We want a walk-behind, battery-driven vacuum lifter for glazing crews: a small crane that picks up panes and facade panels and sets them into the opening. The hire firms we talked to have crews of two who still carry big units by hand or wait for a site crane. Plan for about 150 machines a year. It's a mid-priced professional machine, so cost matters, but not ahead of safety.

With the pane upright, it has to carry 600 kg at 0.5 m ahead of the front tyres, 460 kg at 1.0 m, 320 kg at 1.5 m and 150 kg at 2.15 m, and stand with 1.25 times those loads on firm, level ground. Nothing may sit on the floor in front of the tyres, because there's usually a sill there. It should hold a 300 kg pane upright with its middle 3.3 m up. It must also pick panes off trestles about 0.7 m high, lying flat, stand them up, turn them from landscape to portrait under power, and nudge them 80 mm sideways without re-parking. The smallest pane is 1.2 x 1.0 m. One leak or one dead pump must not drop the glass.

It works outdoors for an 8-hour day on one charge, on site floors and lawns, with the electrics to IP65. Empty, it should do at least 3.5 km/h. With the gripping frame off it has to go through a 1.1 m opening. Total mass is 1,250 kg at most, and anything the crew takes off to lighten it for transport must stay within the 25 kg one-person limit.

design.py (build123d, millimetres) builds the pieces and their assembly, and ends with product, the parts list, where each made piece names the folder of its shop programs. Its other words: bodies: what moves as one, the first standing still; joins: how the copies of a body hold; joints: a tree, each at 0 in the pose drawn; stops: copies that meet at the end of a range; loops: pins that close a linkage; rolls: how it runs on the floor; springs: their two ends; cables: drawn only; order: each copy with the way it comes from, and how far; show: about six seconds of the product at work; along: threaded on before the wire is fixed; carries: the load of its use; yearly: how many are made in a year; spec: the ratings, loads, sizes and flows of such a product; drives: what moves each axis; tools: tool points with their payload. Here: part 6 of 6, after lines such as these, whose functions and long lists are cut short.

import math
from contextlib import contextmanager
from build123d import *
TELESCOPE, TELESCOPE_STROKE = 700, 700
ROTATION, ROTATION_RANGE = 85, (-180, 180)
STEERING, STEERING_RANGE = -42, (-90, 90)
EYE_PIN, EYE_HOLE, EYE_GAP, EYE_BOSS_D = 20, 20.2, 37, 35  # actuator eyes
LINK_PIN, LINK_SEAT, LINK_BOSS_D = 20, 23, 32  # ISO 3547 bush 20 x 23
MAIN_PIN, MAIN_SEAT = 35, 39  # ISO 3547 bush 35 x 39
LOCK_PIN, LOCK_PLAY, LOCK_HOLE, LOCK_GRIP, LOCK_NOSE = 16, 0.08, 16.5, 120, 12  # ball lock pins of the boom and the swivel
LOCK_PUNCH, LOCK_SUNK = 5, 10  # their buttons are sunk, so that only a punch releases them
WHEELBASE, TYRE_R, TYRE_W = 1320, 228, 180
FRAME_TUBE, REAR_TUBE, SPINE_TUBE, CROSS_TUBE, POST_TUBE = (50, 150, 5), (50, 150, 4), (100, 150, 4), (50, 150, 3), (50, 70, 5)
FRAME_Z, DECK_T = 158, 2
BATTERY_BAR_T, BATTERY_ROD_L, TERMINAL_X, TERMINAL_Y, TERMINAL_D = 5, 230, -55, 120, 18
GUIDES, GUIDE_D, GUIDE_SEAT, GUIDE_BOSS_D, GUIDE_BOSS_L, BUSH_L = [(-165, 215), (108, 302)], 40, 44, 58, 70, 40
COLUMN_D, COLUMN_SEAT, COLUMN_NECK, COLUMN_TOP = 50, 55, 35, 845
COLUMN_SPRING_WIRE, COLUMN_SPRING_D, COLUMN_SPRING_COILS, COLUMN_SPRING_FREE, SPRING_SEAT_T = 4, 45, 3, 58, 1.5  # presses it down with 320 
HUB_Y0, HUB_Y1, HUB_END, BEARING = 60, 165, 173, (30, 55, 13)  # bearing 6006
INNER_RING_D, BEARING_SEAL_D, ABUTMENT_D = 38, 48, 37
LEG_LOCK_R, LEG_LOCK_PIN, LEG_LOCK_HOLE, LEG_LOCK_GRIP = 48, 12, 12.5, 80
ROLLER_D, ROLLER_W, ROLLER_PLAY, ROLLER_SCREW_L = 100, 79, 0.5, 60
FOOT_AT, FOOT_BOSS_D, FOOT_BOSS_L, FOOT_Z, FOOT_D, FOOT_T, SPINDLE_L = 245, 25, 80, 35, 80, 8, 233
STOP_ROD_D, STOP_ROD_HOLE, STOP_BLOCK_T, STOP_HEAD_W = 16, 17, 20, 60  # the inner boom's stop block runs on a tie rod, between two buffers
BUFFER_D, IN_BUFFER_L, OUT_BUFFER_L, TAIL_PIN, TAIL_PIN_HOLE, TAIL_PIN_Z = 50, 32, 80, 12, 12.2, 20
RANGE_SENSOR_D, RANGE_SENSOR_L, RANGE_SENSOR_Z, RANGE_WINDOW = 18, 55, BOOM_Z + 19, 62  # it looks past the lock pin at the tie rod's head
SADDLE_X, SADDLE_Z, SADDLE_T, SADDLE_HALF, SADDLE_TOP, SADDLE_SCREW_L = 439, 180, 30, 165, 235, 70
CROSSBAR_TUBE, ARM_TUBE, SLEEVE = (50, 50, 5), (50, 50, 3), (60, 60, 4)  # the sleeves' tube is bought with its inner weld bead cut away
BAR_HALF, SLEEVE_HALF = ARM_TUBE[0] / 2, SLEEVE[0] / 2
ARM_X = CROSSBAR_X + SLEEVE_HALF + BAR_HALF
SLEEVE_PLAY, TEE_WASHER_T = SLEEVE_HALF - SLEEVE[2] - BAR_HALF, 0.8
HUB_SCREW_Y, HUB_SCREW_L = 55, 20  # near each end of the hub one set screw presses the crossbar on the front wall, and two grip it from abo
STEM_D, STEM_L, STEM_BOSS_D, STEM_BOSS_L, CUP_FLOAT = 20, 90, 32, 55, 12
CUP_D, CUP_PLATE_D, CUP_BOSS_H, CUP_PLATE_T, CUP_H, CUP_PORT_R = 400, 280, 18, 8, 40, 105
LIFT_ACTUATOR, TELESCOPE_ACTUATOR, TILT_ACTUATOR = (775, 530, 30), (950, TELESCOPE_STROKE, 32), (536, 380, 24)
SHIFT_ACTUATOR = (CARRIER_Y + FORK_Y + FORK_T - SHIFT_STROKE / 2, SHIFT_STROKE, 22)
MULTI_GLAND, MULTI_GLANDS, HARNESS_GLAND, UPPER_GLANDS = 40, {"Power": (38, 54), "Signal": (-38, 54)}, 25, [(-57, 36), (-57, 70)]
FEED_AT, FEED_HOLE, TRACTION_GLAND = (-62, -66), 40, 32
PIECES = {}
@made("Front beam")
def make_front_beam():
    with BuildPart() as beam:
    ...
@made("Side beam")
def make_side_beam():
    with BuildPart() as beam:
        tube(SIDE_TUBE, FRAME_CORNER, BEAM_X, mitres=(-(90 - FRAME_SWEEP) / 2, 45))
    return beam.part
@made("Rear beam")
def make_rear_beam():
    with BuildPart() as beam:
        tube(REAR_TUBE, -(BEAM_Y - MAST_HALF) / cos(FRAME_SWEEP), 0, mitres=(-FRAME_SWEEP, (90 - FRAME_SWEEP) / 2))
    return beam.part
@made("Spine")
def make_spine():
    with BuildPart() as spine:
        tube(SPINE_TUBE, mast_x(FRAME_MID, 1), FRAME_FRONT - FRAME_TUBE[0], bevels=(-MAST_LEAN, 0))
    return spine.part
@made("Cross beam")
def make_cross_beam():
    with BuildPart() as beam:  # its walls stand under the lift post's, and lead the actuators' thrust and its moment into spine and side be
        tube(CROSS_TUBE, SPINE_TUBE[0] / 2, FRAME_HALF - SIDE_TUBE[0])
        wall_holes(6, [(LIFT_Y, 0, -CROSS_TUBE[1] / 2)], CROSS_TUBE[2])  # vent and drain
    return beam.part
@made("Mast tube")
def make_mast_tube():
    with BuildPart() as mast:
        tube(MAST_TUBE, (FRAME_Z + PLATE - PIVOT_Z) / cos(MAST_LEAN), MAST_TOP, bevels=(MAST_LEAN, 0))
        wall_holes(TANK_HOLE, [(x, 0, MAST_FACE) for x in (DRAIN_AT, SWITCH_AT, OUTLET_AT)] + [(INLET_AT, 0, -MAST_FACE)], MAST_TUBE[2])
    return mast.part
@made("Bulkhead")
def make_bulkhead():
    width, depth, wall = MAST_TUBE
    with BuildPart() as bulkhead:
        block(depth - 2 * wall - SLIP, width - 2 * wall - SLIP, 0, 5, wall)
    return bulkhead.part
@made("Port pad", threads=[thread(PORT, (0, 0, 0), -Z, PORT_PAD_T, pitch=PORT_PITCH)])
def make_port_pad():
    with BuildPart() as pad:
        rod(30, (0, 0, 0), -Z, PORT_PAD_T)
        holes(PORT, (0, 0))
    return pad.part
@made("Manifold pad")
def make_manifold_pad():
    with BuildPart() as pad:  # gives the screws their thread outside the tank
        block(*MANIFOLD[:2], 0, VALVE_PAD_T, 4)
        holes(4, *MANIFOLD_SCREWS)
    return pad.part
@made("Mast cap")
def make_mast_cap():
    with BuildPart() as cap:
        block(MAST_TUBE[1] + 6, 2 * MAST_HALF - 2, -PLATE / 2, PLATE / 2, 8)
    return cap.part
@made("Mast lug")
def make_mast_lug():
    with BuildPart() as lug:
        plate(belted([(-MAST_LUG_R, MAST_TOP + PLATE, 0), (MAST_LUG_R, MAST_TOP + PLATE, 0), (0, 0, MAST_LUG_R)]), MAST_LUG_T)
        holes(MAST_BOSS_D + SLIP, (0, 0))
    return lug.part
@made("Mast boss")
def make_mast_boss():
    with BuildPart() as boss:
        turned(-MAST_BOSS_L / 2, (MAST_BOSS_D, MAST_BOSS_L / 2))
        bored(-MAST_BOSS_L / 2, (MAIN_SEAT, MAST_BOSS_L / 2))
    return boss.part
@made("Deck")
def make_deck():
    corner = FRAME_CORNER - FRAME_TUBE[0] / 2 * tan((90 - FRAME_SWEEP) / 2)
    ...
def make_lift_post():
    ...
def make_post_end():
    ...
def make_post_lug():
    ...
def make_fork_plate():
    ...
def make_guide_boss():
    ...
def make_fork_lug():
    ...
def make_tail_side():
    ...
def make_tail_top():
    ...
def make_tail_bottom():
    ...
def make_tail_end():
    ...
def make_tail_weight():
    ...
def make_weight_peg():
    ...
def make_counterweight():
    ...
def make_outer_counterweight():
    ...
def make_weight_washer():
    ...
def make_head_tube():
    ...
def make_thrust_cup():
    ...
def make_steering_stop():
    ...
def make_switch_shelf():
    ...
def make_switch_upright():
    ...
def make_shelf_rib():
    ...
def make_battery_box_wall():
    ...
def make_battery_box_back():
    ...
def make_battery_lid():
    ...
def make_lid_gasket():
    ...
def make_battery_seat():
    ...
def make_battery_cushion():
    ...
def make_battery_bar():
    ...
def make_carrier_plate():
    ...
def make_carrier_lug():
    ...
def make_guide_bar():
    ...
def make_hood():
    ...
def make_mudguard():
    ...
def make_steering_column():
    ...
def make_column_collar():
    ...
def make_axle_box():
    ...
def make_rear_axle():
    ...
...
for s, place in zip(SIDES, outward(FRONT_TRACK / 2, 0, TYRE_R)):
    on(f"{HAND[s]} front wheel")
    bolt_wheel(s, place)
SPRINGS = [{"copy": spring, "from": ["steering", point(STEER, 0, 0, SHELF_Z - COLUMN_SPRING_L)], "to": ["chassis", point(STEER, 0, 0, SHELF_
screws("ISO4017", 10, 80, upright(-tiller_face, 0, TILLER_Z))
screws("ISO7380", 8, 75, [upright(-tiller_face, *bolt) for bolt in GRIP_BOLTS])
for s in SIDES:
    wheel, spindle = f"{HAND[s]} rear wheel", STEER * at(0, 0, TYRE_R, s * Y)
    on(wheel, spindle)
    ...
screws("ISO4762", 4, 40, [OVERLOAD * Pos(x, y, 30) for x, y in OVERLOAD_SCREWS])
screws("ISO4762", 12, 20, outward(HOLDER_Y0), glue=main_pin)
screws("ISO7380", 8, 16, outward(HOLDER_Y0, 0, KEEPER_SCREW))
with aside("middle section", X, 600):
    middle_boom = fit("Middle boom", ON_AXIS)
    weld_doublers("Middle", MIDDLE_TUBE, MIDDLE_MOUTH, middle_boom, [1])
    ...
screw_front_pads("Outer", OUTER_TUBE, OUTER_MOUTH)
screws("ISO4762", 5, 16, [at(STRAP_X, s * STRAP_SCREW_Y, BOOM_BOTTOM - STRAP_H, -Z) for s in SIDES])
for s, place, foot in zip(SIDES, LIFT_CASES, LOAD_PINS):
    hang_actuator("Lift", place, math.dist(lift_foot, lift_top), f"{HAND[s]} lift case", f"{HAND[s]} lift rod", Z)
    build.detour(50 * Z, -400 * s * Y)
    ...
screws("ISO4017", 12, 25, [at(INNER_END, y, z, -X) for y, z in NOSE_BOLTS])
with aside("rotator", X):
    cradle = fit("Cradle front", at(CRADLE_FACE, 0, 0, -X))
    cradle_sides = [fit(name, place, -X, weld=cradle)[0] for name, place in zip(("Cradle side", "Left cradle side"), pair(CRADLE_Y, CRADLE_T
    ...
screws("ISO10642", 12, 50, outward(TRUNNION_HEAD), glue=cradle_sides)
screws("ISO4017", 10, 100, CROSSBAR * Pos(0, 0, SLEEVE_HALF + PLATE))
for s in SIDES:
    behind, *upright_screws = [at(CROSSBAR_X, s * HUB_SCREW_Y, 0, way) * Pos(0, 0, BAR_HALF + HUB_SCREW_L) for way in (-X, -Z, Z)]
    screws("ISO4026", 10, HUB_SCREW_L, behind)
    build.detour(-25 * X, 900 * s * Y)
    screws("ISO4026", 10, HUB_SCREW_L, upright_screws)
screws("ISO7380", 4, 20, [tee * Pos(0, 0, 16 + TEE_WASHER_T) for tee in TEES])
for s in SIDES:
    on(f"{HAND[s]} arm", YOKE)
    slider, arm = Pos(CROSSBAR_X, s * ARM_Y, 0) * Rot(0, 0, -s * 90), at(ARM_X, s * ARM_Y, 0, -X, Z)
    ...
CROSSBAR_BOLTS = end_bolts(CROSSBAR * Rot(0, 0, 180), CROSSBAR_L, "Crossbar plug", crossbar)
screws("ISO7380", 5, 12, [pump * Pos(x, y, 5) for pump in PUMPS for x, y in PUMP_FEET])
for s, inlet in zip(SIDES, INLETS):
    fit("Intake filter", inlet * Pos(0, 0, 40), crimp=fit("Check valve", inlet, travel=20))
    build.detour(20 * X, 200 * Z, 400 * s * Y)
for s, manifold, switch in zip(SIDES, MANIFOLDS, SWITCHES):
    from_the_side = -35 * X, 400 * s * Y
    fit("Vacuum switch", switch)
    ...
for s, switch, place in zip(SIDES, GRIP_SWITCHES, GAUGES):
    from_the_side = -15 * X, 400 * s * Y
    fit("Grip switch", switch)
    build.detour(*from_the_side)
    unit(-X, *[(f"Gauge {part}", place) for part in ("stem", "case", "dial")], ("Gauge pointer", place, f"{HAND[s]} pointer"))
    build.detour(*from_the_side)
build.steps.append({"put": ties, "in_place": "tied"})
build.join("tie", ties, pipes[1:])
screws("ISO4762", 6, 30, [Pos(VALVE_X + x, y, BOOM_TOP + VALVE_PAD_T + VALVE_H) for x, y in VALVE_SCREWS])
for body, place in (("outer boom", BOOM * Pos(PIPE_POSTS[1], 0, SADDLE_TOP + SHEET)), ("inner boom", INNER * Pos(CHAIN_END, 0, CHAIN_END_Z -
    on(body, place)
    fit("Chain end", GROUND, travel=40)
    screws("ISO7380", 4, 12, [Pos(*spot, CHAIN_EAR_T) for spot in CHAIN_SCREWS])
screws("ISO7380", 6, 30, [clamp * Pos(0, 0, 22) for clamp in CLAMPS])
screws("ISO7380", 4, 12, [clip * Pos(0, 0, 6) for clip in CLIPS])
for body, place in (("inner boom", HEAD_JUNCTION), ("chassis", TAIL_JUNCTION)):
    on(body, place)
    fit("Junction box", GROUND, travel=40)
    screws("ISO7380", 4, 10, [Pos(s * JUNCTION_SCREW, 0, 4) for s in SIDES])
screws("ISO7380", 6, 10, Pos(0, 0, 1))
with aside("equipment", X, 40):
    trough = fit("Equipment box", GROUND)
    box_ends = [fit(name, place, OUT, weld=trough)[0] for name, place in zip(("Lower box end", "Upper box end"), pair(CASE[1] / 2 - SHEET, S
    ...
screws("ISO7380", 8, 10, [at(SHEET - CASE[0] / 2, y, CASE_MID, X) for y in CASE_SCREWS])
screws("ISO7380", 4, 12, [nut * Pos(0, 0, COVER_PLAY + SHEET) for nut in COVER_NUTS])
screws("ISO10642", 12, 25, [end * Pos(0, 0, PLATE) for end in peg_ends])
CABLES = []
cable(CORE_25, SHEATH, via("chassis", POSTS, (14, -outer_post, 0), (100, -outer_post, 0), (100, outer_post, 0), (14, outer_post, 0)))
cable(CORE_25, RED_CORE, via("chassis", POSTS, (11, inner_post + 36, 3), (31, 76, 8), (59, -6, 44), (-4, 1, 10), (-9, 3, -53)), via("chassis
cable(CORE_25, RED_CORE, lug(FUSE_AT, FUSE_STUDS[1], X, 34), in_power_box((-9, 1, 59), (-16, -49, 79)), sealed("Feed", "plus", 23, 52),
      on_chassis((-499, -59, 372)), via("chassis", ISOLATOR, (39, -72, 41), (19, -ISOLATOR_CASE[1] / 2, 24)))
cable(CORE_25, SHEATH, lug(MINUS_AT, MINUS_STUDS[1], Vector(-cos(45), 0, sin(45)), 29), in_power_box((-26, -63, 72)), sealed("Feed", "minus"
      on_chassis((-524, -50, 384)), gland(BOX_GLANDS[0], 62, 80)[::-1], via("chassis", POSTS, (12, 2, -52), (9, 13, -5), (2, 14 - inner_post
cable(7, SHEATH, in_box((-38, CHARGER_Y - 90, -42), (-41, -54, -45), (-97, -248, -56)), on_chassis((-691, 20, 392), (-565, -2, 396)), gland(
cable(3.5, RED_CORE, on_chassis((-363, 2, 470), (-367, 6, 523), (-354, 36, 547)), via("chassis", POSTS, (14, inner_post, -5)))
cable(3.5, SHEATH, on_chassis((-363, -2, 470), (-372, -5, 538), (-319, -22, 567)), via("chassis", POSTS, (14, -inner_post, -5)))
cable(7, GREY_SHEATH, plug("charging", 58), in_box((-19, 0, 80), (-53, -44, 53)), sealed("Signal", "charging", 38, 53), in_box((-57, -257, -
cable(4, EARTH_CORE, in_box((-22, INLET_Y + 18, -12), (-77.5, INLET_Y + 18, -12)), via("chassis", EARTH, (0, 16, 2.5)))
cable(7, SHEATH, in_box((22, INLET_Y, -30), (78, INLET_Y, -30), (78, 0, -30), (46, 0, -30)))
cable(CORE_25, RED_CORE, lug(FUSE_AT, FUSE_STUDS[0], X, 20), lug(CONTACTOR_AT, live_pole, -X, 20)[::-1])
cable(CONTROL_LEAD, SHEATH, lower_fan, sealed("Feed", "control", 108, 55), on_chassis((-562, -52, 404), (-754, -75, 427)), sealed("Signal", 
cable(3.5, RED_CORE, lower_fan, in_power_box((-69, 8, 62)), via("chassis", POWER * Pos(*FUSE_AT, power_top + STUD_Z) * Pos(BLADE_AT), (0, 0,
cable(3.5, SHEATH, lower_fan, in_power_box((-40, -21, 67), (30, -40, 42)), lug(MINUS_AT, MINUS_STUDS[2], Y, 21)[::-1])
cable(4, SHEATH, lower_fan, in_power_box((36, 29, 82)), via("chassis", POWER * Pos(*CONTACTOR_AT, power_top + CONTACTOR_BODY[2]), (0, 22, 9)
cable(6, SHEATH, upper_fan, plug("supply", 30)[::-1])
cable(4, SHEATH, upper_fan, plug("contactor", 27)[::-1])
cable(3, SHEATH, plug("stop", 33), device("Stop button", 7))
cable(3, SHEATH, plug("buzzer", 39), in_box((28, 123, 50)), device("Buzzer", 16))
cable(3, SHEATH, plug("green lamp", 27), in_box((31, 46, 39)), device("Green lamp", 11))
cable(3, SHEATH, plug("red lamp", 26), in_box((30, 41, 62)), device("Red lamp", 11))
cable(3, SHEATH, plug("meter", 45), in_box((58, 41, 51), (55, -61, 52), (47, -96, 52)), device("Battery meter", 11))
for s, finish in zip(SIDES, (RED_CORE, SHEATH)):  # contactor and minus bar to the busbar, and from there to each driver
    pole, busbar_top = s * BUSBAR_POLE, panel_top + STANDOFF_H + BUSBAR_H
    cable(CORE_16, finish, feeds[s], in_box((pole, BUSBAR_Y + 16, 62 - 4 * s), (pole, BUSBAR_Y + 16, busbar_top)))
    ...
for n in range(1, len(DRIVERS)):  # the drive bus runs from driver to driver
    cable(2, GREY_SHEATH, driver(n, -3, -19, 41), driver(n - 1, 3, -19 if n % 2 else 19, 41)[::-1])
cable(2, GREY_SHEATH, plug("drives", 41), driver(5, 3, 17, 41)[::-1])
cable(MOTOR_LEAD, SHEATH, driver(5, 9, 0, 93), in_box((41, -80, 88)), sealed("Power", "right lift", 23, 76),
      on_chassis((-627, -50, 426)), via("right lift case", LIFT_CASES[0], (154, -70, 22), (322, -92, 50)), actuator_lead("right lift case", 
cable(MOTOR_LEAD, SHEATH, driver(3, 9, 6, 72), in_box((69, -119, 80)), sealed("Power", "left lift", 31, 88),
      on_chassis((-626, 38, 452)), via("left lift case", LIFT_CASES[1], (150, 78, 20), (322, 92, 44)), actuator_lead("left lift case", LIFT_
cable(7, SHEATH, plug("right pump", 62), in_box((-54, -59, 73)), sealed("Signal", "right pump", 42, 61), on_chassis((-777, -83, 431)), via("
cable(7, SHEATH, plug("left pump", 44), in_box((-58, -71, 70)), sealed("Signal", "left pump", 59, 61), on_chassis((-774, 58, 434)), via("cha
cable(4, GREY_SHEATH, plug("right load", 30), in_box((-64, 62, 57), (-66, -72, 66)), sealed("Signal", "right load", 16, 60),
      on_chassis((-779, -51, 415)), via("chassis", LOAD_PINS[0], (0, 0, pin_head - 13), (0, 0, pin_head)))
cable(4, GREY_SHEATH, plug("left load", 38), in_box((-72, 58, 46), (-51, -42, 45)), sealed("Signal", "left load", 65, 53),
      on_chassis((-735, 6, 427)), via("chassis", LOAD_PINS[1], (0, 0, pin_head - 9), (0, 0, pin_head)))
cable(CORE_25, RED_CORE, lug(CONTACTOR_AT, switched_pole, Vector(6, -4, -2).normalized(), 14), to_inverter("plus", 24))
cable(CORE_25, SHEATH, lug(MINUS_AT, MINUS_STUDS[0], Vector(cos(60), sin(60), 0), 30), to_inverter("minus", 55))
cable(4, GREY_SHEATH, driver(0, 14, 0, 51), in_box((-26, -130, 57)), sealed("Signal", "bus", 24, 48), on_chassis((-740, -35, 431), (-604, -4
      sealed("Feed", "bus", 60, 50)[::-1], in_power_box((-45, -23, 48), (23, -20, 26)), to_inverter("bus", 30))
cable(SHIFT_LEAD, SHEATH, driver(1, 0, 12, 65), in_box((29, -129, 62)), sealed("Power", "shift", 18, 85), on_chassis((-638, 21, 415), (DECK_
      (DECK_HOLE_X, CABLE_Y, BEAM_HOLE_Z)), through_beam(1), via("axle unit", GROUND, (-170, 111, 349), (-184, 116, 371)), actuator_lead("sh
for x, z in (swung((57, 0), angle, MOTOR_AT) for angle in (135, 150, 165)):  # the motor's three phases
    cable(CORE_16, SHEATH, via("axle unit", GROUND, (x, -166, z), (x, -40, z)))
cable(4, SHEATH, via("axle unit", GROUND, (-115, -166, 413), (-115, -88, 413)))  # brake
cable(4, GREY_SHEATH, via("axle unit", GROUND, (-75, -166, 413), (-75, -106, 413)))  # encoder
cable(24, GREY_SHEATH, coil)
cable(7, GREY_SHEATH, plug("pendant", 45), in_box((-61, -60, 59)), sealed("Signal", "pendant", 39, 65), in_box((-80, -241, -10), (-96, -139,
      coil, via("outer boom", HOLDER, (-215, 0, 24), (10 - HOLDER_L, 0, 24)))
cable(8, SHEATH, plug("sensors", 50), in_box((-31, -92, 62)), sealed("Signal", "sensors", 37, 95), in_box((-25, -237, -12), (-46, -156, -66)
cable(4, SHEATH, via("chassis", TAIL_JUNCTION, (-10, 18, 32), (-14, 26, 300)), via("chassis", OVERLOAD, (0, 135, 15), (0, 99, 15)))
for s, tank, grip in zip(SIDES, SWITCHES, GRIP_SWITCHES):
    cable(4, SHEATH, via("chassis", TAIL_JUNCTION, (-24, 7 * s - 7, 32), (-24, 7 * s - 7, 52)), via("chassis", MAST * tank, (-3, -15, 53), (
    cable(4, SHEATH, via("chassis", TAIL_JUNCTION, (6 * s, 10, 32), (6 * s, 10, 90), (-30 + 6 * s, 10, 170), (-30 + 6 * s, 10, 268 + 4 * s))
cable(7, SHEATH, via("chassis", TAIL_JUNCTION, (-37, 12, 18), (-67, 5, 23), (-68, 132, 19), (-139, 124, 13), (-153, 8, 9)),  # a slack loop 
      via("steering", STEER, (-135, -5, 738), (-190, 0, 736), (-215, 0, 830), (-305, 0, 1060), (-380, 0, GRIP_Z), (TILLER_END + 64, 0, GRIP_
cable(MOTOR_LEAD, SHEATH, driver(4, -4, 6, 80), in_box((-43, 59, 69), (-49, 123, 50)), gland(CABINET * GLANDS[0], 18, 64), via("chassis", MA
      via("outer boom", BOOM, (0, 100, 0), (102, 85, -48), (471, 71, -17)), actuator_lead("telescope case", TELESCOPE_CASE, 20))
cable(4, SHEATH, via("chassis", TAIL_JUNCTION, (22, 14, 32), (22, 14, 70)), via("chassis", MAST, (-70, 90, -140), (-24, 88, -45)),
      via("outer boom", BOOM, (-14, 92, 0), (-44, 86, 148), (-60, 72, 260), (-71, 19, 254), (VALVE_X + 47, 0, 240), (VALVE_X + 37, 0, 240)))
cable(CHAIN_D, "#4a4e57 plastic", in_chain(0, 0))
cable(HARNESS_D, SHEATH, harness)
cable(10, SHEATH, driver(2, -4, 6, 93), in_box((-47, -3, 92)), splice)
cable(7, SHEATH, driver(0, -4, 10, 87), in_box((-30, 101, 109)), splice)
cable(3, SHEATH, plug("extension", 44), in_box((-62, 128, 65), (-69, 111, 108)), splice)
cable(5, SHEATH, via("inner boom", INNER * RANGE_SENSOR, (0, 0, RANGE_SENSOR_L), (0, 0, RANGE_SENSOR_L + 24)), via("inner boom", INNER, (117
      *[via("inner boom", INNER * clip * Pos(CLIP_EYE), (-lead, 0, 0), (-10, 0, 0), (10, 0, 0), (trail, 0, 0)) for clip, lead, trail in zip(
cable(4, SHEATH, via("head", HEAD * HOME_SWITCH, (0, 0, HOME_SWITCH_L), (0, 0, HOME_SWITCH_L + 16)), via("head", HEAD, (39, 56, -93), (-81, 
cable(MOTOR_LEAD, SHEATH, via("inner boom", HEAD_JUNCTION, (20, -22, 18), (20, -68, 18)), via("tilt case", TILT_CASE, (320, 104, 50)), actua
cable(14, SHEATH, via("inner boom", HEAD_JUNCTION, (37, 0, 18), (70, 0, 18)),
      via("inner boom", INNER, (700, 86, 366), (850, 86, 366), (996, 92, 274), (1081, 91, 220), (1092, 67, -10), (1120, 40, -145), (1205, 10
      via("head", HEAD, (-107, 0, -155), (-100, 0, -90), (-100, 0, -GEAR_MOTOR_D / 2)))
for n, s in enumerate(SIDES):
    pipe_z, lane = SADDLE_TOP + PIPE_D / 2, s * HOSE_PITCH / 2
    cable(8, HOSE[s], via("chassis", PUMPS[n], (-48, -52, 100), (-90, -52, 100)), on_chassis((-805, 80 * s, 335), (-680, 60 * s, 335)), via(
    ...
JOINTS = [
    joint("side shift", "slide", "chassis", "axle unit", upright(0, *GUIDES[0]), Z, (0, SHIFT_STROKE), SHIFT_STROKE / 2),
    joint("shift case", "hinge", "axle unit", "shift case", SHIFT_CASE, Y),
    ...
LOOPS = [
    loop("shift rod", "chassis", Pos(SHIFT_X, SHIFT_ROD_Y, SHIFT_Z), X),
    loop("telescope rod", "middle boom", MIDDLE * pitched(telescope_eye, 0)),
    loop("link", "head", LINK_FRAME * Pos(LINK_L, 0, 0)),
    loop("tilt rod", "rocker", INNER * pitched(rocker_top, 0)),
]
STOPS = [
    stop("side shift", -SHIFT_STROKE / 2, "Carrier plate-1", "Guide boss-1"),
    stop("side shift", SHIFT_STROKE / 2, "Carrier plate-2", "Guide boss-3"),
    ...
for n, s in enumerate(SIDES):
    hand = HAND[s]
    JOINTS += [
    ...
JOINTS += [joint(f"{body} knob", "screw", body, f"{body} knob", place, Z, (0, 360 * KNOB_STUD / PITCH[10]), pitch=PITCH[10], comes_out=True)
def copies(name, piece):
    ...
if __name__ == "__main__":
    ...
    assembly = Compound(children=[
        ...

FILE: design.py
        *copies("Weld nut M5", make_weld_nut(5)),  # Weld nut M5
        *copies("Lift post", make_lift_post()),  # Lift post
        *copies("Post lug", make_post_lug()),  # Post lug
        *copies("Post end", make_post_end()),  # Post end
        *copies("Fork plate", make_fork_plate()),  # Fork plate
        *copies("Guide boss", make_guide_boss()),  # Guide boss
        *copies("Fork lug", make_fork_lug()),  # Fork lug
        *copies("Tail side", make_tail_side()),  # Tail side
        *copies("Tail top", make_tail_top()),  # Tail top
        *copies("Tail bottom", make_tail_bottom()),  # Tail bottom
        *copies("Tail weight", make_tail_weight()),  # Tail weight
        *copies("Tail end", make_tail_end()),  # Tail end
        *copies("Head tube", make_head_tube()),  # Head tube
        *copies("Thrust cup", make_thrust_cup()),  # Thrust cup
        *copies("Steering stop", make_steering_stop()),  # Steering stop
        *copies("Weight peg", make_weight_peg()),  # Weight peg
        *copies("Switch shelf", make_switch_shelf()),  # Switch shelf
        *copies("Shelf rib", make_shelf_rib()),  # Shelf rib
        *copies("Switch upright", make_switch_upright()),  # Switch upright
        *copies("Lower leg plate", make_lower_leg_plate()),  # Lower leg plate
        *copies("Leg stop", make_leg_stop()),  # Leg stop
        *copies("Upper leg plate", make_upper_leg_plate()),  # Upper leg plate
        *copies("Battery seat", make_battery_seat()),  # Battery seat
        *copies("Battery box wall", make_battery_box_wall()),  # Battery box wall
        *copies("Battery box back", make_battery_box_back()),  # Battery box back
        *copies("Rivet nut M6", make_rivet_nut(6)),  # Rivet nut M6
        *copies("Main bush", make_flanged_bush(MAIN_PIN, MAIN_SEAT, 26, 47)),  # Main bush
        *copies("Guide bush", make_plain_bush(GUIDE_D, GUIDE_SEAT)),  # Guide bush
        *copies("Column bush", make_plain_bush(COLUMN_D, COLUMN_SEAT)),  # Column bush
        *copies("Deck grommet", make_grommet(DECK_T)),  # Deck grommet
        *copies("Beam grommet", make_grommet(FRAME_TUBE[2])),  # Beam grommet
        *copies("Gland nut", make_gland_nut(20, 26)),  # Gland nut
        *copies("Vent plug", make_vent_plug()),  # Vent plug
        *copies("Isolator", make_isolator()),  # Isolator
        *copies("Button screw M5x16", make_screw("ISO7380", 5, 16)),  # Button screw M5x16
        *copies("Lock nut M5", make_lock_nut(5)),  # Lock nut M5
        *copies("Shift motor", make_actuator_motor()),  # Shift motor
        *copies("Shift tube", make_actuator_tube(*SHIFT_ACTUATOR)),  # Shift tube
        *copies("Shift rod", make_actuator_rod(*SHIFT_ACTUATOR)),  # Shift rod
        *copies("Shift pin", make_shift_pin()),  # Shift pin
        *copies("Circlip", make_circlip()),  # Circlip
        *copies("Transaxle", make_transaxle()),  # Transaxle
        *copies("Half shaft", make_half_shaft()),  # Half shaft
        *copies("Guide bar", make_guide_bar()),  # Guide bar
        *copies("Carrier plate", make_carrier_plate()),  # Carrier plate
        *copies("Mudguard", make_mudguard()),  # Mudguard
        *copies("Carrier lug", make_carrier_lug()),  # Carrier lug
        *copies("Guide washer", make_guide_washer()),  # Guide washer
        *copies("Bolt M10x25", make_screw("ISO4017", 10, 25)),  # Bolt M10x25
        *copies("Inverter", make_inverter()),  # Inverter
        *copies("Button screw M6x16", make_screw("ISO7380", 6, 16)),  # Button screw M6x16
        *copies("Hood", make_hood()),  # Hood
        *copies("Button screw M6x12", make_screw("ISO7380", 6, 12)),  # Button screw M6x12
        *copies("Rim", make_rim()),  # Rim
        *copies("Tyre", make_tyre()),  # Tyre
        *copies("Bolt M12x16", make_screw("ISO4017", 12, 16)),  # Bolt M12x16
        *copies("Tiller hub", make_tiller_hub()),  # Tiller hub
        *copies("Tiller plate", make_tiller_plate()),  # Tiller plate
        *copies("Tiller tie", make_tiller_tie()),  # Tiller tie
        *copies("Spring seat", make_ring(COLUMN_NECK, 52, SPRING_SEAT_T)),  # Spring seat
        *copies("Column spring", make_column_spring()),  # Column spring
        *copies("Axle box", make_axle_box()),  # Axle box
        *copies("Rear axle", make_rear_axle()),  # Rear axle
        *copies("Steering column", make_steering_column()),  # Steering column
        *copies("Column collar", make_column_collar()),  # Column collar
        *copies("Thrust shaft washer", make_thrust_shaft_washer()),  # Thrust shaft washer
        *copies("Thrust balls", make_thrust_balls()),  # Thrust balls
        *copies("Thrust housing washer", make_thrust_housing_washer()),  # Thrust housing washer
        *copies("Bolt M10x80", make_screw("ISO4017", 10, 80)),  # Bolt M10x80
        *copies("Lock nut M10", make_lock_nut(10)),  # Lock nut M10
        *copies("Tiller head", make_tiller_head()),  # Tiller head
        *copies("Belly button", make_belly_button()),  # Belly button
        *copies("Tiller stop", make_mushroom()),  # Tiller stop
        *copies("Button screw M8x75", make_screw("ISO7380", 8, 75)),  # Button screw M8x75
        *copies("Lock nut M8", make_lock_nut(8)),  # Lock nut M8
        *copies("Rear hub", make_rear_hub()),  # Rear hub
        *copies("Hub bearing outer", make_hub_bearing_outer()),  # Hub bearing outer
        *copies("Hub bearing inner", make_ring(BEARING[0], INNER_RING_D, BEARING[2])),  # Hub bearing inner
        *copies("Bearing spacer", make_bearing_spacer()),  # Bearing spacer
        *copies("Axle washer", make_ring(21, 37, 3)),  # Axle washer
        *copies("Lock nut M20", make_lock_nut(20)),  # Lock nut M20
        *copies("Hub cap", make_hub_cap()),  # Hub cap
        *copies("Overload switch", make_overload_switch()),  # Overload switch
        *copies("Cap screw M4x40", make_screw("ISO4762", 4, 40)),  # Cap screw M4x40
        *copies("Lock nut M4", make_lock_nut(4)),  # Lock nut M4
        *copies("Leg", make_leg()),  # Leg
        *copies("Leg sleeve", make_leg_sleeve()),  # Leg sleeve
        *copies("Foot boss", make_foot_boss()),  # Foot boss
        *copies("Leg end", make_leg_end()),  # Leg end
        *copies("Leg pin", make_leg_pin()),  # Leg pin
        *copies("Leg lock pin", make_lock_pin(LEG_LOCK_PIN, LEG_LOCK_GRIP)),  # Leg lock pin
        *copies("Foot plate", make_foot_plate()),  # Foot plate
        *copies("Foot spindle", make_threaded_rod(16, SPINDLE_L)),  # Foot spindle
        *copies("Foot knob", make_star_knob(63, 16, -22)),  # Foot knob
        *copies("Leg roller", make_leg_roller()),  # Leg roller
        *copies("Roller screw", make_shoulder_screw(STEM_D, ROLLER_SCREW_L, 16)),  # Roller screw
        *copies("Outer boom", make_outer_boom()),  # Outer boom
        *copies("Outer side doubler", make_outer_side_doubler()),  # Outer side doubler
        *copies("Outer flat doubler", make_outer_flat_doubler()),  # Outer flat doubler
        *copies("Valve pad", make_valve_pad()),  # Valve pad
        *copies("Outer cap", make_outer_cap()),  # Outer cap
        *copies("Cheek", make_cheek()),  # Cheek
        *copies("Cheek boss", make_cheek_boss()),  # Cheek boss
        *copies("Lift saddle", make_lift_saddle()),  # Lift saddle
        *copies("Pipe post", make_pipe_post()),  # Pipe post
        *copies("Chain tray", make_chain_tray()),  # Chain tray
        *copies("Chain guide", make_chain_guide()),  # Chain guide
        *copies("Vacuum pipe", make_vacuum_pipe()),  # Vacuum pipe
        *copies("Main pin", make_main_pin()),  # Main pin
        *copies("Pin keeper", make_pin_keeper()),  # Pin keeper
        *copies("Holder arm", make_holder_arm()),  # Holder arm
        *copies("Pendant holder", make_pendant_holder()),  # Pendant holder
        *copies("Pendant", make_pendant()),  # Pendant
        *copies("Pendant stop", make_mushroom()),  # Pendant stop
        *copies("Pendant magnet", make_pendant_magnet()),  # Pendant magnet
        *copies("Cap screw M12x20", make_screw("ISO4762", 12, 20)),  # Cap screw M12x20
        *copies("Button screw M8x16", make_screw("ISO7380", 8, 16)),  # Button screw M8x16
        *copies("Arm plug", make_arm_plug()),  # Arm plug
        *copies("Middle boom", make_middle_boom()),  # Middle boom
        *copies("Middle side doubler", make_middle_side_doubler()),  # Middle side doubler
        *copies("Middle flat doubler", make_middle_flat_doubler()),  # Middle flat doubler
        *copies("Lug doubler", make_lug_doubler()),  # Lug doubler
        *copies("Middle cap", make_middle_cap()),  # Middle cap
        *copies("Middle lug", make_middle_lug()),  # Middle lug
        *copies("Middle rear pad", make_middle_rear_pad()),  # Middle rear pad
        *copies("Sunk screw M4x8", make_screw("ISO10642", 4, 8)),  # Sunk screw M4x8
        *copies("Side pad", make_side_pad()),  # Side pad
        *copies("Pad frame", make_pad_frame()),  # Pad frame
        *copies("Flat pad", make_flat_pad()),  # Flat pad
        *copies("Wide pad frame", make_wide_pad_frame()),  # Wide pad frame
        *copies("Wide pad", make_wide_pad()),  # Wide pad
        *copies("Inner boom", make_inner_boom()),  # Inner boom
        *copies("Boom stop", make_boom_stop()),  # Boom stop
        *copies("In buffer", make_ring(STOP_ROD_HOLE, BUFFER_D, IN_BUFFER_L)),  # In buffer
        *copies("Out buffer", make_ring(STOP_ROD_HOLE, BUFFER_D, OUT_BUFFER_L)),  # Out buffer
        *copies("Stop rod", make_stop_rod()),  # Stop rod
        *copies("Stop head", make_stop_head()),  # Stop head
        *copies("Sunk screw M10x25", make_screw("ISO10642", 10, 25)),  # Sunk screw M10x25
        *copies("Tail pad", make_tail_pad()),  # Tail pad
        *copies("Mouth pad", make_mouth_pad()),  # Mouth pad
        *copies("Bracket flange", make_bracket_flange()),  # Bracket flange
        *copies("Bracket plate", make_bracket_plate()),  # Bracket plate
        *copies("Bracket boss", make_bracket_boss()),  # Bracket boss
        *copies("Hose bracket plate", make_hose_bracket_plate()),  # Hose bracket plate
        *copies("Chain anchor", make_chain_anchor()),  # Chain anchor
        *copies("Tail pin", make_tail_pin()),  # Tail pin
        *copies("Inner rear pad", make_inner_rear_pad()),  # Inner rear pad
        *copies("Lock pin", make_lock_pin(LOCK_PIN, LOCK_GRIP, LOCK_SUNK)),  # Lock pin
        *copies("Telescope motor", make_actuator_motor()),  # Telescope motor
        *copies("Telescope tube", make_actuator_tube(*TELESCOPE_ACTUATOR)),  # Telescope tube
        *copies("Telescope rod", make_actuator_rod(*TELESCOPE_ACTUATOR)),  # Telescope rod
        *copies("Cheek pin", make_cheek_pin()),  # Cheek pin
        *copies("Actuator strap", make_actuator_strap()),  # Actuator strap
        *copies("Cap screw M5x16", make_screw("ISO4762", 5, 16)),  # Cap screw M5x16
        *copies("Telescope pin", make_telescope_pin()),  # Telescope pin
        *copies("Lift motor", make_actuator_motor()),  # Lift motor
        *copies("Lift tube", make_actuator_tube(*LIFT_ACTUATOR)),  # Lift tube
        *copies("Lift rod", make_actuator_rod(*LIFT_ACTUATOR)),  # Lift rod
        *copies("Load pin", make_load_pin()),  # Load pin
        *copies("Saddle screw", make_shoulder_screw(EYE_PIN, SADDLE_SCREW_L, 16)),  # Saddle screw
        *copies("Nose flange", make_nose_flange()),  # Nose flange
        *copies("Nose plate", make_nose_plate()),  # Nose plate
        *copies("Hose nose plate", make_hose_nose_plate()),  # Hose nose plate
        *copies("Trunnion boss", make_trunnion_boss()),  # Trunnion boss
        *copies("Trunnion bush", make_flanged_bush(MAIN_PIN, MAIN_SEAT, 16, 47)),  # Trunnion bush
        *copies("Bolt M12x25", make_screw("ISO4017", 12, 25)),  # Bolt M12x25
        *copies("Cradle front", make_cradle_front()),  # Cradle front
        *copies("Cradle side", make_cradle_side()),  # Cradle side
        *copies("Left cradle side", make_left_cradle_side()),  # Left cradle side
        *copies("Home tab", make_home_tab()),  # Home tab
        *copies("Rotator hub", make_rotator_hub()),  # Rotator hub
        *copies("Sector plate", make_sector_plate()),  # Sector plate
        *copies("Home flag", make_home_flag()),  # Home flag
        *copies("Slewing outer ring", make_slewing_outer_ring()),  # Slewing outer ring
        *copies("Slewing inner ring", make_slewing_inner_ring()),  # Slewing inner ring
        *copies("Cap screw M8x30", make_screw("ISO4762", 8, 30)),  # Cap screw M8x30
        *copies("Rotator case", make_rotator_case()),  # Rotator case
        *copies("Rotator brake", make_rotator_brake()),  # Rotator brake
        *copies("Rotator shaft", make_rotator_shaft()),  # Rotator shaft
        *copies("Cap screw M8x25", make_screw("ISO4762", 8, 25)),  # Cap screw M8x25
        *copies("Home switch", make_home_switch()),  # Home switch
        *copies("Switch nut", make_switch_nut(12, 17)),  # Switch nut
        *copies("Extension sensor", make_extension_sensor()),  # Extension sensor
        *copies("Sensor nut", make_switch_nut(RANGE_SENSOR_D, 24)),  # Sensor nut
        *copies("Trunnion", make_trunnion()),  # Trunnion
        *copies("Sunk screw M12x50", make_screw("ISO10642", 12, 50)),  # Sunk screw M12x50
        *copies("Rocker hub", make_rocker_hub()),  # Rocker hub
        *copies("Rocker plate", make_rocker_plate()),  # Rocker plate
        *copies("Rocker boss", make_rocker_boss()),  # Rocker boss
        *copies("Rocker tie", make_rocker_tie()),  # Rocker tie
        *copies("Link bush", make_flanged_bush(LINK_PIN, LINK_SEAT, 21.5, 30)),  # Link bush
        *copies("Rocker pin", make_rocker_pin()),  # Rocker pin
        *copies("Link plate", make_link_plate()),  # Link plate
        *copies("Link boss", make_link_boss()),  # Link boss
        *copies("Link pin", make_link_pin()),  # Link pin
        *copies("Ear pin", make_ear_pin()),  # Ear pin
        *copies("Tilt motor", make_actuator_motor()),  # Tilt motor
        *copies("Tilt tube", make_actuator_tube(*TILT_ACTUATOR)),  # Tilt tube
        *copies("Tilt rod", make_actuator_rod(*TILT_ACTUATOR)),  # Tilt rod
        *copies("Bracket pin", make_bracket_pin()),  # Bracket pin
        *copies("Rod pin", make_rod_pin()),  # Rod pin
        *copies("Hub sleeve", make_hub_sleeve()),  # Hub sleeve
        *copies("Tongue plate", make_tongue_plate()),  # Tongue plate
        *copies("Swivel boss", make_swivel_boss()),  # Swivel boss
        *copies("Swivel pin", make_swivel_pin()),  # Swivel pin
        *copies("Crossbar", make_crossbar()),  # Crossbar
        *copies("Bolt M10x100", make_screw("ISO4017", 10, 100)),  # Bolt M10x100
        *copies("Set screw M10x20", make_screw("ISO4026", 10, HUB_SCREW_L)),  # Set screw M10x20
        *copies("Index knob", make_index_knob()),  # Index knob
        *copies("Hose tee", make_hose_tee()),  # Hose tee
        *copies("Washer M4", make_ring(4.3, 9, TEE_WASHER_T)),  # Washer M4
        *copies("Button screw M4x20", make_screw("ISO7380", 4, 20)),  # Button screw M4x20
        *copies("Arm sleeve", make_arm_sleeve()),  # Arm sleeve
        *copies("Knob boss", make_knob_boss()),  # Knob boss
        *copies("Cup arm", make_cup_arm()),  # Cup arm
        *copies("Cup sleeve", make_cup_sleeve()),  # Cup sleeve
        *copies("Stem boss", make_stem_boss()),  # Stem boss
        *copies("Cup spring", make_cup_spring()),  # Cup spring
        *copies("Cup stem", make_shoulder_screw(STEM_D, STEM_L, 16)),  # Cup stem
        *copies("Cup plate", make_cup_plate()),  # Cup plate
        *copies("Cup seal", make_cup_seal()),  # Cup seal
        *copies("Hose elbow", make_hose_elbow()),  # Hose elbow
        *copies("Bolt M8x60", make_screw("ISO4017", 8, 60)),  # Bolt M8x60
        *copies("Cup arm plug", make_square_plug(ARM_TUBE)),  # Cup arm plug
        *copies("Crossbar plug", make_square_plug(CROSSBAR_TUBE)),  # Crossbar plug
        *copies("Vacuum pump", make_vacuum_pump()),  # Vacuum pump
        *copies("Button screw M5x12", make_screw("ISO7380", 5, 12)),  # Button screw M5x12
        *copies("Check valve", make_check_valve()),  # Check valve
        *copies("Intake filter", make_intake_filter()),  # Intake filter
        *copies("Drain plug", make_drain_plug()),  # Drain plug
        *copies("Manifold", make_manifold()),  # Manifold
        *copies("Cap screw M4x30", make_screw("ISO4762", 4, 30)),  # Cap screw M4x30
        *copies("Vacuum switch", make_vacuum_switch()),  # Vacuum switch
        *copies("Grip switch", make_vacuum_switch()),  # Grip switch
        *copies("Gauge stem", make_gauge_stem()),  # Gauge stem
        *copies("Gauge case", make_gauge_case()),  # Gauge case
        *copies("Gauge dial", make_gauge_dial()),  # Gauge dial
        *copies("Gauge pointer", make_gauge_pointer()),  # Gauge pointer
        *copies("Cable tie", make_cable_tie()),  # Cable tie
        *copies("Lead clip", make_lead_clip()),  # Lead clip
        *copies("Pipe tee", make_pipe_tee()),  # Pipe tee
        *copies("Pipe union", make_pipe_union()),  # Pipe union
        *copies("Release valve", make_release_valve()),  # Release valve
        *copies("Chain end", make_chain_end()),  # Chain end
        *copies("Cap screw M6x30", make_screw("ISO4762", 6, 30)),  # Cap screw M6x30
        *copies("Hose clamp", make_twin_clamp(8)),  # Hose clamp
        *copies("Coupling clamp", make_twin_clamp(10)),  # Coupling clamp
        *copies("Hose coupling", make_hose_coupling()),  # Hose coupling
        *copies("Button screw M6x30", make_screw("ISO7380", 6, 30)),  # Button screw M6x30
        *copies("Junction box", make_junction_box()),  # Junction box
        *copies("Button screw M4x10", make_screw("ISO7380", 4, 10)),  # Button screw M4x10
        *copies("Earth lug", make_earth_lug()),  # Earth lug
        *copies("Button screw M6x10", make_screw("ISO7380", 6, 10)),  # Button screw M6x10
        *copies("Equipment box", make_equipment_box()),  # Equipment box
        *copies("Lower box end", make_lower_box_end()),  # Lower box end
        *copies("Upper box end", make_upper_box_end()),  # Upper box end
        *copies("Rivet nut M4", make_rivet_nut(4)),  # Rivet nut M4
        *copies("Mounting panel", make_mounting_panel()),  # Mounting panel
        *copies("Button screw M4x6", make_screw("ISO7380", 4, 6)),  # Button screw M4x6
        *copies("Charger", make_charger()),  # Charger
        *copies("Mains inlet", make_mains_inlet()),  # Mains inlet
        *copies("Button screw M5x10", make_screw("ISO7380", 5, 10)),  # Button screw M5x10
        *copies("Motor driver", make_motor_driver()),  # Motor driver
        *copies("Contactor", make_contactor()),  # Contactor
        *copies("Fuse block", make_fuse_block()),  # Fuse block
        *copies("Minus bar", make_minus_bar()),  # Minus bar
        *copies("Box hanger", make_box_hanger()),  # Box hanger
        *copies("Power box", make_power_box()),  # Power box
        *copies("Power panel", make_power_panel()),  # Power panel
        *copies("Power lid", make_power_lid()),  # Power lid
        *copies("Feed gland", make_multiple_gland("Feed")),  # Feed gland
        *copies("Traction gland", make_multiple_gland("Traction", TRACTION_GLAND)),  # Traction gland
        *copies("Traction gland nut", make_gland_nut(TRACTION_GLAND, 41)),  # Traction gland nut
        *copies("Feed grommet", make_grommet(DECK_T, FEED_HOLE)),  # Feed grommet
        *copies("Button screw M4x8", make_screw("ISO7380", 4, 8)),  # Button screw M4x8
        *copies("Standoff", make_standoff()),  # Standoff
        *copies("Busbar", make_busbar()),  # Busbar
        *copies("Button screw M3x8", make_screw("ISO7380", 3, 8)),  # Button screw M3x8
        *copies("Logic board", make_logic_board()),  # Logic board
        *copies("Button screw M3x6", make_screw("ISO7380", 3, 6)),  # Button screw M3x6
        *copies("Cable gland", make_cable_gland(20, 13.4)),  # Cable gland
        *copies("Power gland", make_multiple_gland("Power")),  # Power gland
        *copies("Signal gland", make_multiple_gland("Signal")),  # Signal gland
        *copies("Large gland nut", make_gland_nut(MULTI_GLAND, 50)),  # Large gland nut
        *copies("Harness gland", make_cable_gland(HARNESS_GLAND, 17)),  # Harness gland
        *copies("Gland nut M25", make_gland_nut(HARNESS_GLAND, 32)),  # Gland nut M25
        *copies("Button screw M8x10", make_screw("ISO7380", 8, 10)),  # Button screw M8x10
        *copies("Buzzer", make_buzzer()),  # Buzzer
        *copies("Panel nut", make_panel_nut()),  # Panel nut
        *copies("Battery meter", make_battery_meter()),  # Battery meter
        *copies("Green lamp", make_lamp()),  # Green lamp
        *copies("Red lamp", make_lamp()),  # Red lamp
        *copies("Stop button", make_stop_button()),  # Stop button
        *copies("Equipment cover", make_equipment_cover()),  # Equipment cover
        *copies("Cover gasket", make_cover_gasket()),  # Cover gasket
        *copies("Button screw M4x12", make_screw("ISO7380", 4, 12)),  # Button screw M4x12
        *copies("Counterweight", make_counterweight()),  # Counterweight
        *copies("Outer counterweight", make_outer_counterweight()),  # Outer counterweight
        *copies("Weight washer", make_weight_washer()),  # Weight washer
        *copies("Sunk screw M12x25", make_screw("ISO10642", 12, 25)),  # Sunk screw M12x25
        *copies("Battery rod", make_threaded_rod(8, BATTERY_ROD_L)),  # Battery rod
        *copies("Battery cushion", make_battery_cushion()),  # Battery cushion
        *copies("Battery", make_battery()),  # Battery
        *copies("Battery bar", make_battery_bar()),  # Battery bar
        *copies("Battery clamp", make_battery_clamp()),  # Battery clamp
        *copies("Terminal fuse", make_terminal_fuse()),  # Terminal fuse
        *copies("Battery lid", make_battery_lid()),  # Battery lid
        *copies("Lid gasket", make_lid_gasket()),  # Lid gasket
        *copies("Lid knob", make_star_knob(32, 6, 20)),  # Lid knob
    ])

product = {
    "name": "Vacuum glazing lifter, 600 kg, high reach, with rotator",
    "yearly": 150,
    "pieces": PIECES,
    "bodies": build.bodies,
    "joins": build.joins,
    "joints": JOINTS,
    "loops": LOOPS,
    "stops": STOPS,
    "springs": SPRINGS,

    "drives": [
        {"joint": "right front wheel", "by": ["Transaxle-1", "Half shaft-1"], "rated": 107, "peak": 214, "speed": 286, "brake": True},  # half of 1200 W, less the gears' loss
        {"joint": "left front wheel", "by": ["Transaxle-1", "Half shaft-2"], "rated": 107, "peak": 214, "speed": 286, "brake": True},
        {"joint": "side shift", "by": ["Shift rod-1", "Shift tube-1"], "rated": 6800, "peak": 8000, "speed": 8, "brake": True},
        # 2 x 25 kN on 0.455 m with the boom level, on 0.24 m at the top. "by" names one of the two actuators
        {"joint": "lift", "by": ["Lift tube-1", "Lift rod-1"], "rated": 22750, "peak": 27300, "speed": 1, "brake": True},
        {"joint": "telescope", "by": ["Telescope tube-1", "Telescope rod-1"], "rated": 15000, "peak": 18000, "speed": 12, "brake": True},
        # 25 kN on 0.154 m, the linkage's mean; it gives 0.186 m with the head straight, 0.114 and 0.088 m at the ends. One figure stands for all
        {"joint": "tilt", "by": ["Tilt tube-1", "Tilt rod-1"], "rated": 3850, "peak": 4620, "speed": 3, "brake": True},
        {"joint": "rotation", "by": ["Rotator case-1", "Rotator shaft-1"], "rated": 600, "peak": 900, "speed": 9, "brake": True},
    ],
    "tools": [{"on": "Crossbar-1", "at": point(YOKE, ARM_X - SLEEVE_HALF + STEM_L + CUP_H, 0, 0), "payload_kg": 600}],
    # Load chart, from the tyres' leading edge: 600 kg at 0.5 m, 460 at 1.0 m, 320 at 1.5 m, 150 at 2.15 m. As drawn the cups stand at 1.4 m.
    # A flat pane held low, or one tilted right down at the top, may weigh a tenth less. A pane that is swivelled aside hangs on the rotator's brake, and may weigh 100 kg.
    # With the inner boom out by 300, 600 and 900 the most is 500, 420 and 330 kg. "payload_kg" is the chart's top figure
    # The load limiter takes the boom's moment from the two load pins, and the cups' place from the drives' pulses and the extension sensor.
    # It trips at 1.1 times the least of these limits. The overload switch over the rear wheels backs it up against tipping.
    "carries": [{"on": [f"Cup plate-{n}" for n in range(1, 5)], "newtons": 3300}],
    "rolls": {"along": [1, 0, 0], "wheels": [["right front wheel", "Tyre-1"], ["left front wheel", "Tyre-2"]]},
    # Rails
    #   mains      110-230 V, 4 A       inlet -> fused charger, 2 x 1.5 mm2; the inlet's earth -> its own screw on the mast, 2.5 mm2
    #   charge     24 V, 25 A fuse      charger, 15 A -> terminal fuse and minus clamp, ahead of the isolator, 2 x 2.5 mm2
    #   battery    24 V, 160 A fuse     two 12 V 105 Ah in series -> terminal fuse -> isolator -> fuse block and minus bar in the power box, single cores of 25 mm2
    #   drives     24 V, 100 A fuse     fuse block -> contactor, 150 A -> the inverter (25 mm2 cores) and the busbar (16 mm2) -> six fused motor drivers (4 mm2)
    #   control    24 V, 15 A fuse      fuse block -> control lead, 2.5 mm2 -> logic board, which fuses each pump (5 A), the logic with green lamp and meter (1 A),
    #                                   and all that lies outside: pendant, tiller head, switches, sensors and the contactor's coil (1.5 A)
    #   standby    24 V or 9 V, 50 mA   the 1 A fuse, or else a lithium cell on the logic board -> buzzer and red lamp; the cell sounds them for a day
    #   logic      5 V, 50 mA           regulator on the logic board
    # Drives; each cable carries the cores of the motor, its brake, its pulses and its end switches to its driver, and all drivers hang on the drive bus
    #   side shift 8 A, 1 mm2                                     driver 2
    #   left lift, telescope, right lift 20 A, 2.5 mm2            drivers 4 to 6, a cable each
    #   rotator 8 A, 1 mm2; tilt 20 A, 2.5 mm2                    drivers 1 and 3 -> boom harness -> drag chain -> junction box 1
    #   home switch                                               in the rotator's lead, to driver 1, which counts half a turn each way from it
    #   traction motor 60 A, peak 120, three cores of 16 mm2      inverter, under the hood, with brake and encoder; it ramps at 0.5 m/s2, and runs at half speed with a pane gripped
    #   two vacuum pumps                                 2.5 A    outputs of the logic board; they run on after a stop
    # Inputs
    #   two load pins, 4-20 mA                                    sockets "right load" and "left load"; at overload the alarm sounds, and the boom only draws in or sets down
    #   extension sensor, 4-20 mA                                 junction box 1 -> boom harness -> socket "extension"
    #   overload switch, tiller head                              junction box 2 -> socket "sensors"; when the switch frees, the boom only draws in
    #   two vacuum switches on the tanks                          the same way; they start the pumps at -0.7 bar and stop them at -0.78
    #   two grip switches on the cups' side of the valve          the same way; they close at -0.63 bar and let go at -0.6
    #   the release valve's contact                               the same way; at hold, buzzer and red lamp are on and the boom won't rise,
    #                                                             unless both grip switches are closed, the cell is good and the controller runs
    #   pendant                                                   socket "pendant"
    #   the charger's relay                                       socket "charging"; no drive runs while the mains are plugged in
    #   stop buttons on the box, the pendant and the tiller head  all in series with the contactor's coil: each cuts all drives
    "cables": CABLES,
    "order": build.steps,
    "show": [
        {"move": {"lift": -14, "tilt": -4, "rotation": 5, "steering": -STEERING}, "seconds": 1.5},
        {"move": {"lift": 0, "telescope": -TELESCOPE, "tilt": 72, "rotation": -ROTATION}, "seconds": 2},
        {"move": {"roll": 500, **{f"{hand} rear wheel": math.degrees(500 / TYRE_R) for hand in HAND.values()}}, "seconds": 1},
        {"move": {"lift": 25, "telescope": -100, "tilt": 47, "rotation": 5, "side shift": 45}, "seconds": 2},
    ],
    "spec": {"grams": 1140000, "volts": 24, "watts": 1200, "ip": 65, "run_hours": 8,
             "flows": [{"of": "air", "bar": 0.8, "in": point(MAST * outlet, 20, 0, 16), "out": point(MAST * inlet, 0, 0, 36), "bore": 5} for outlet, inlet in zip(OUTLETS, INLETS)]},
}
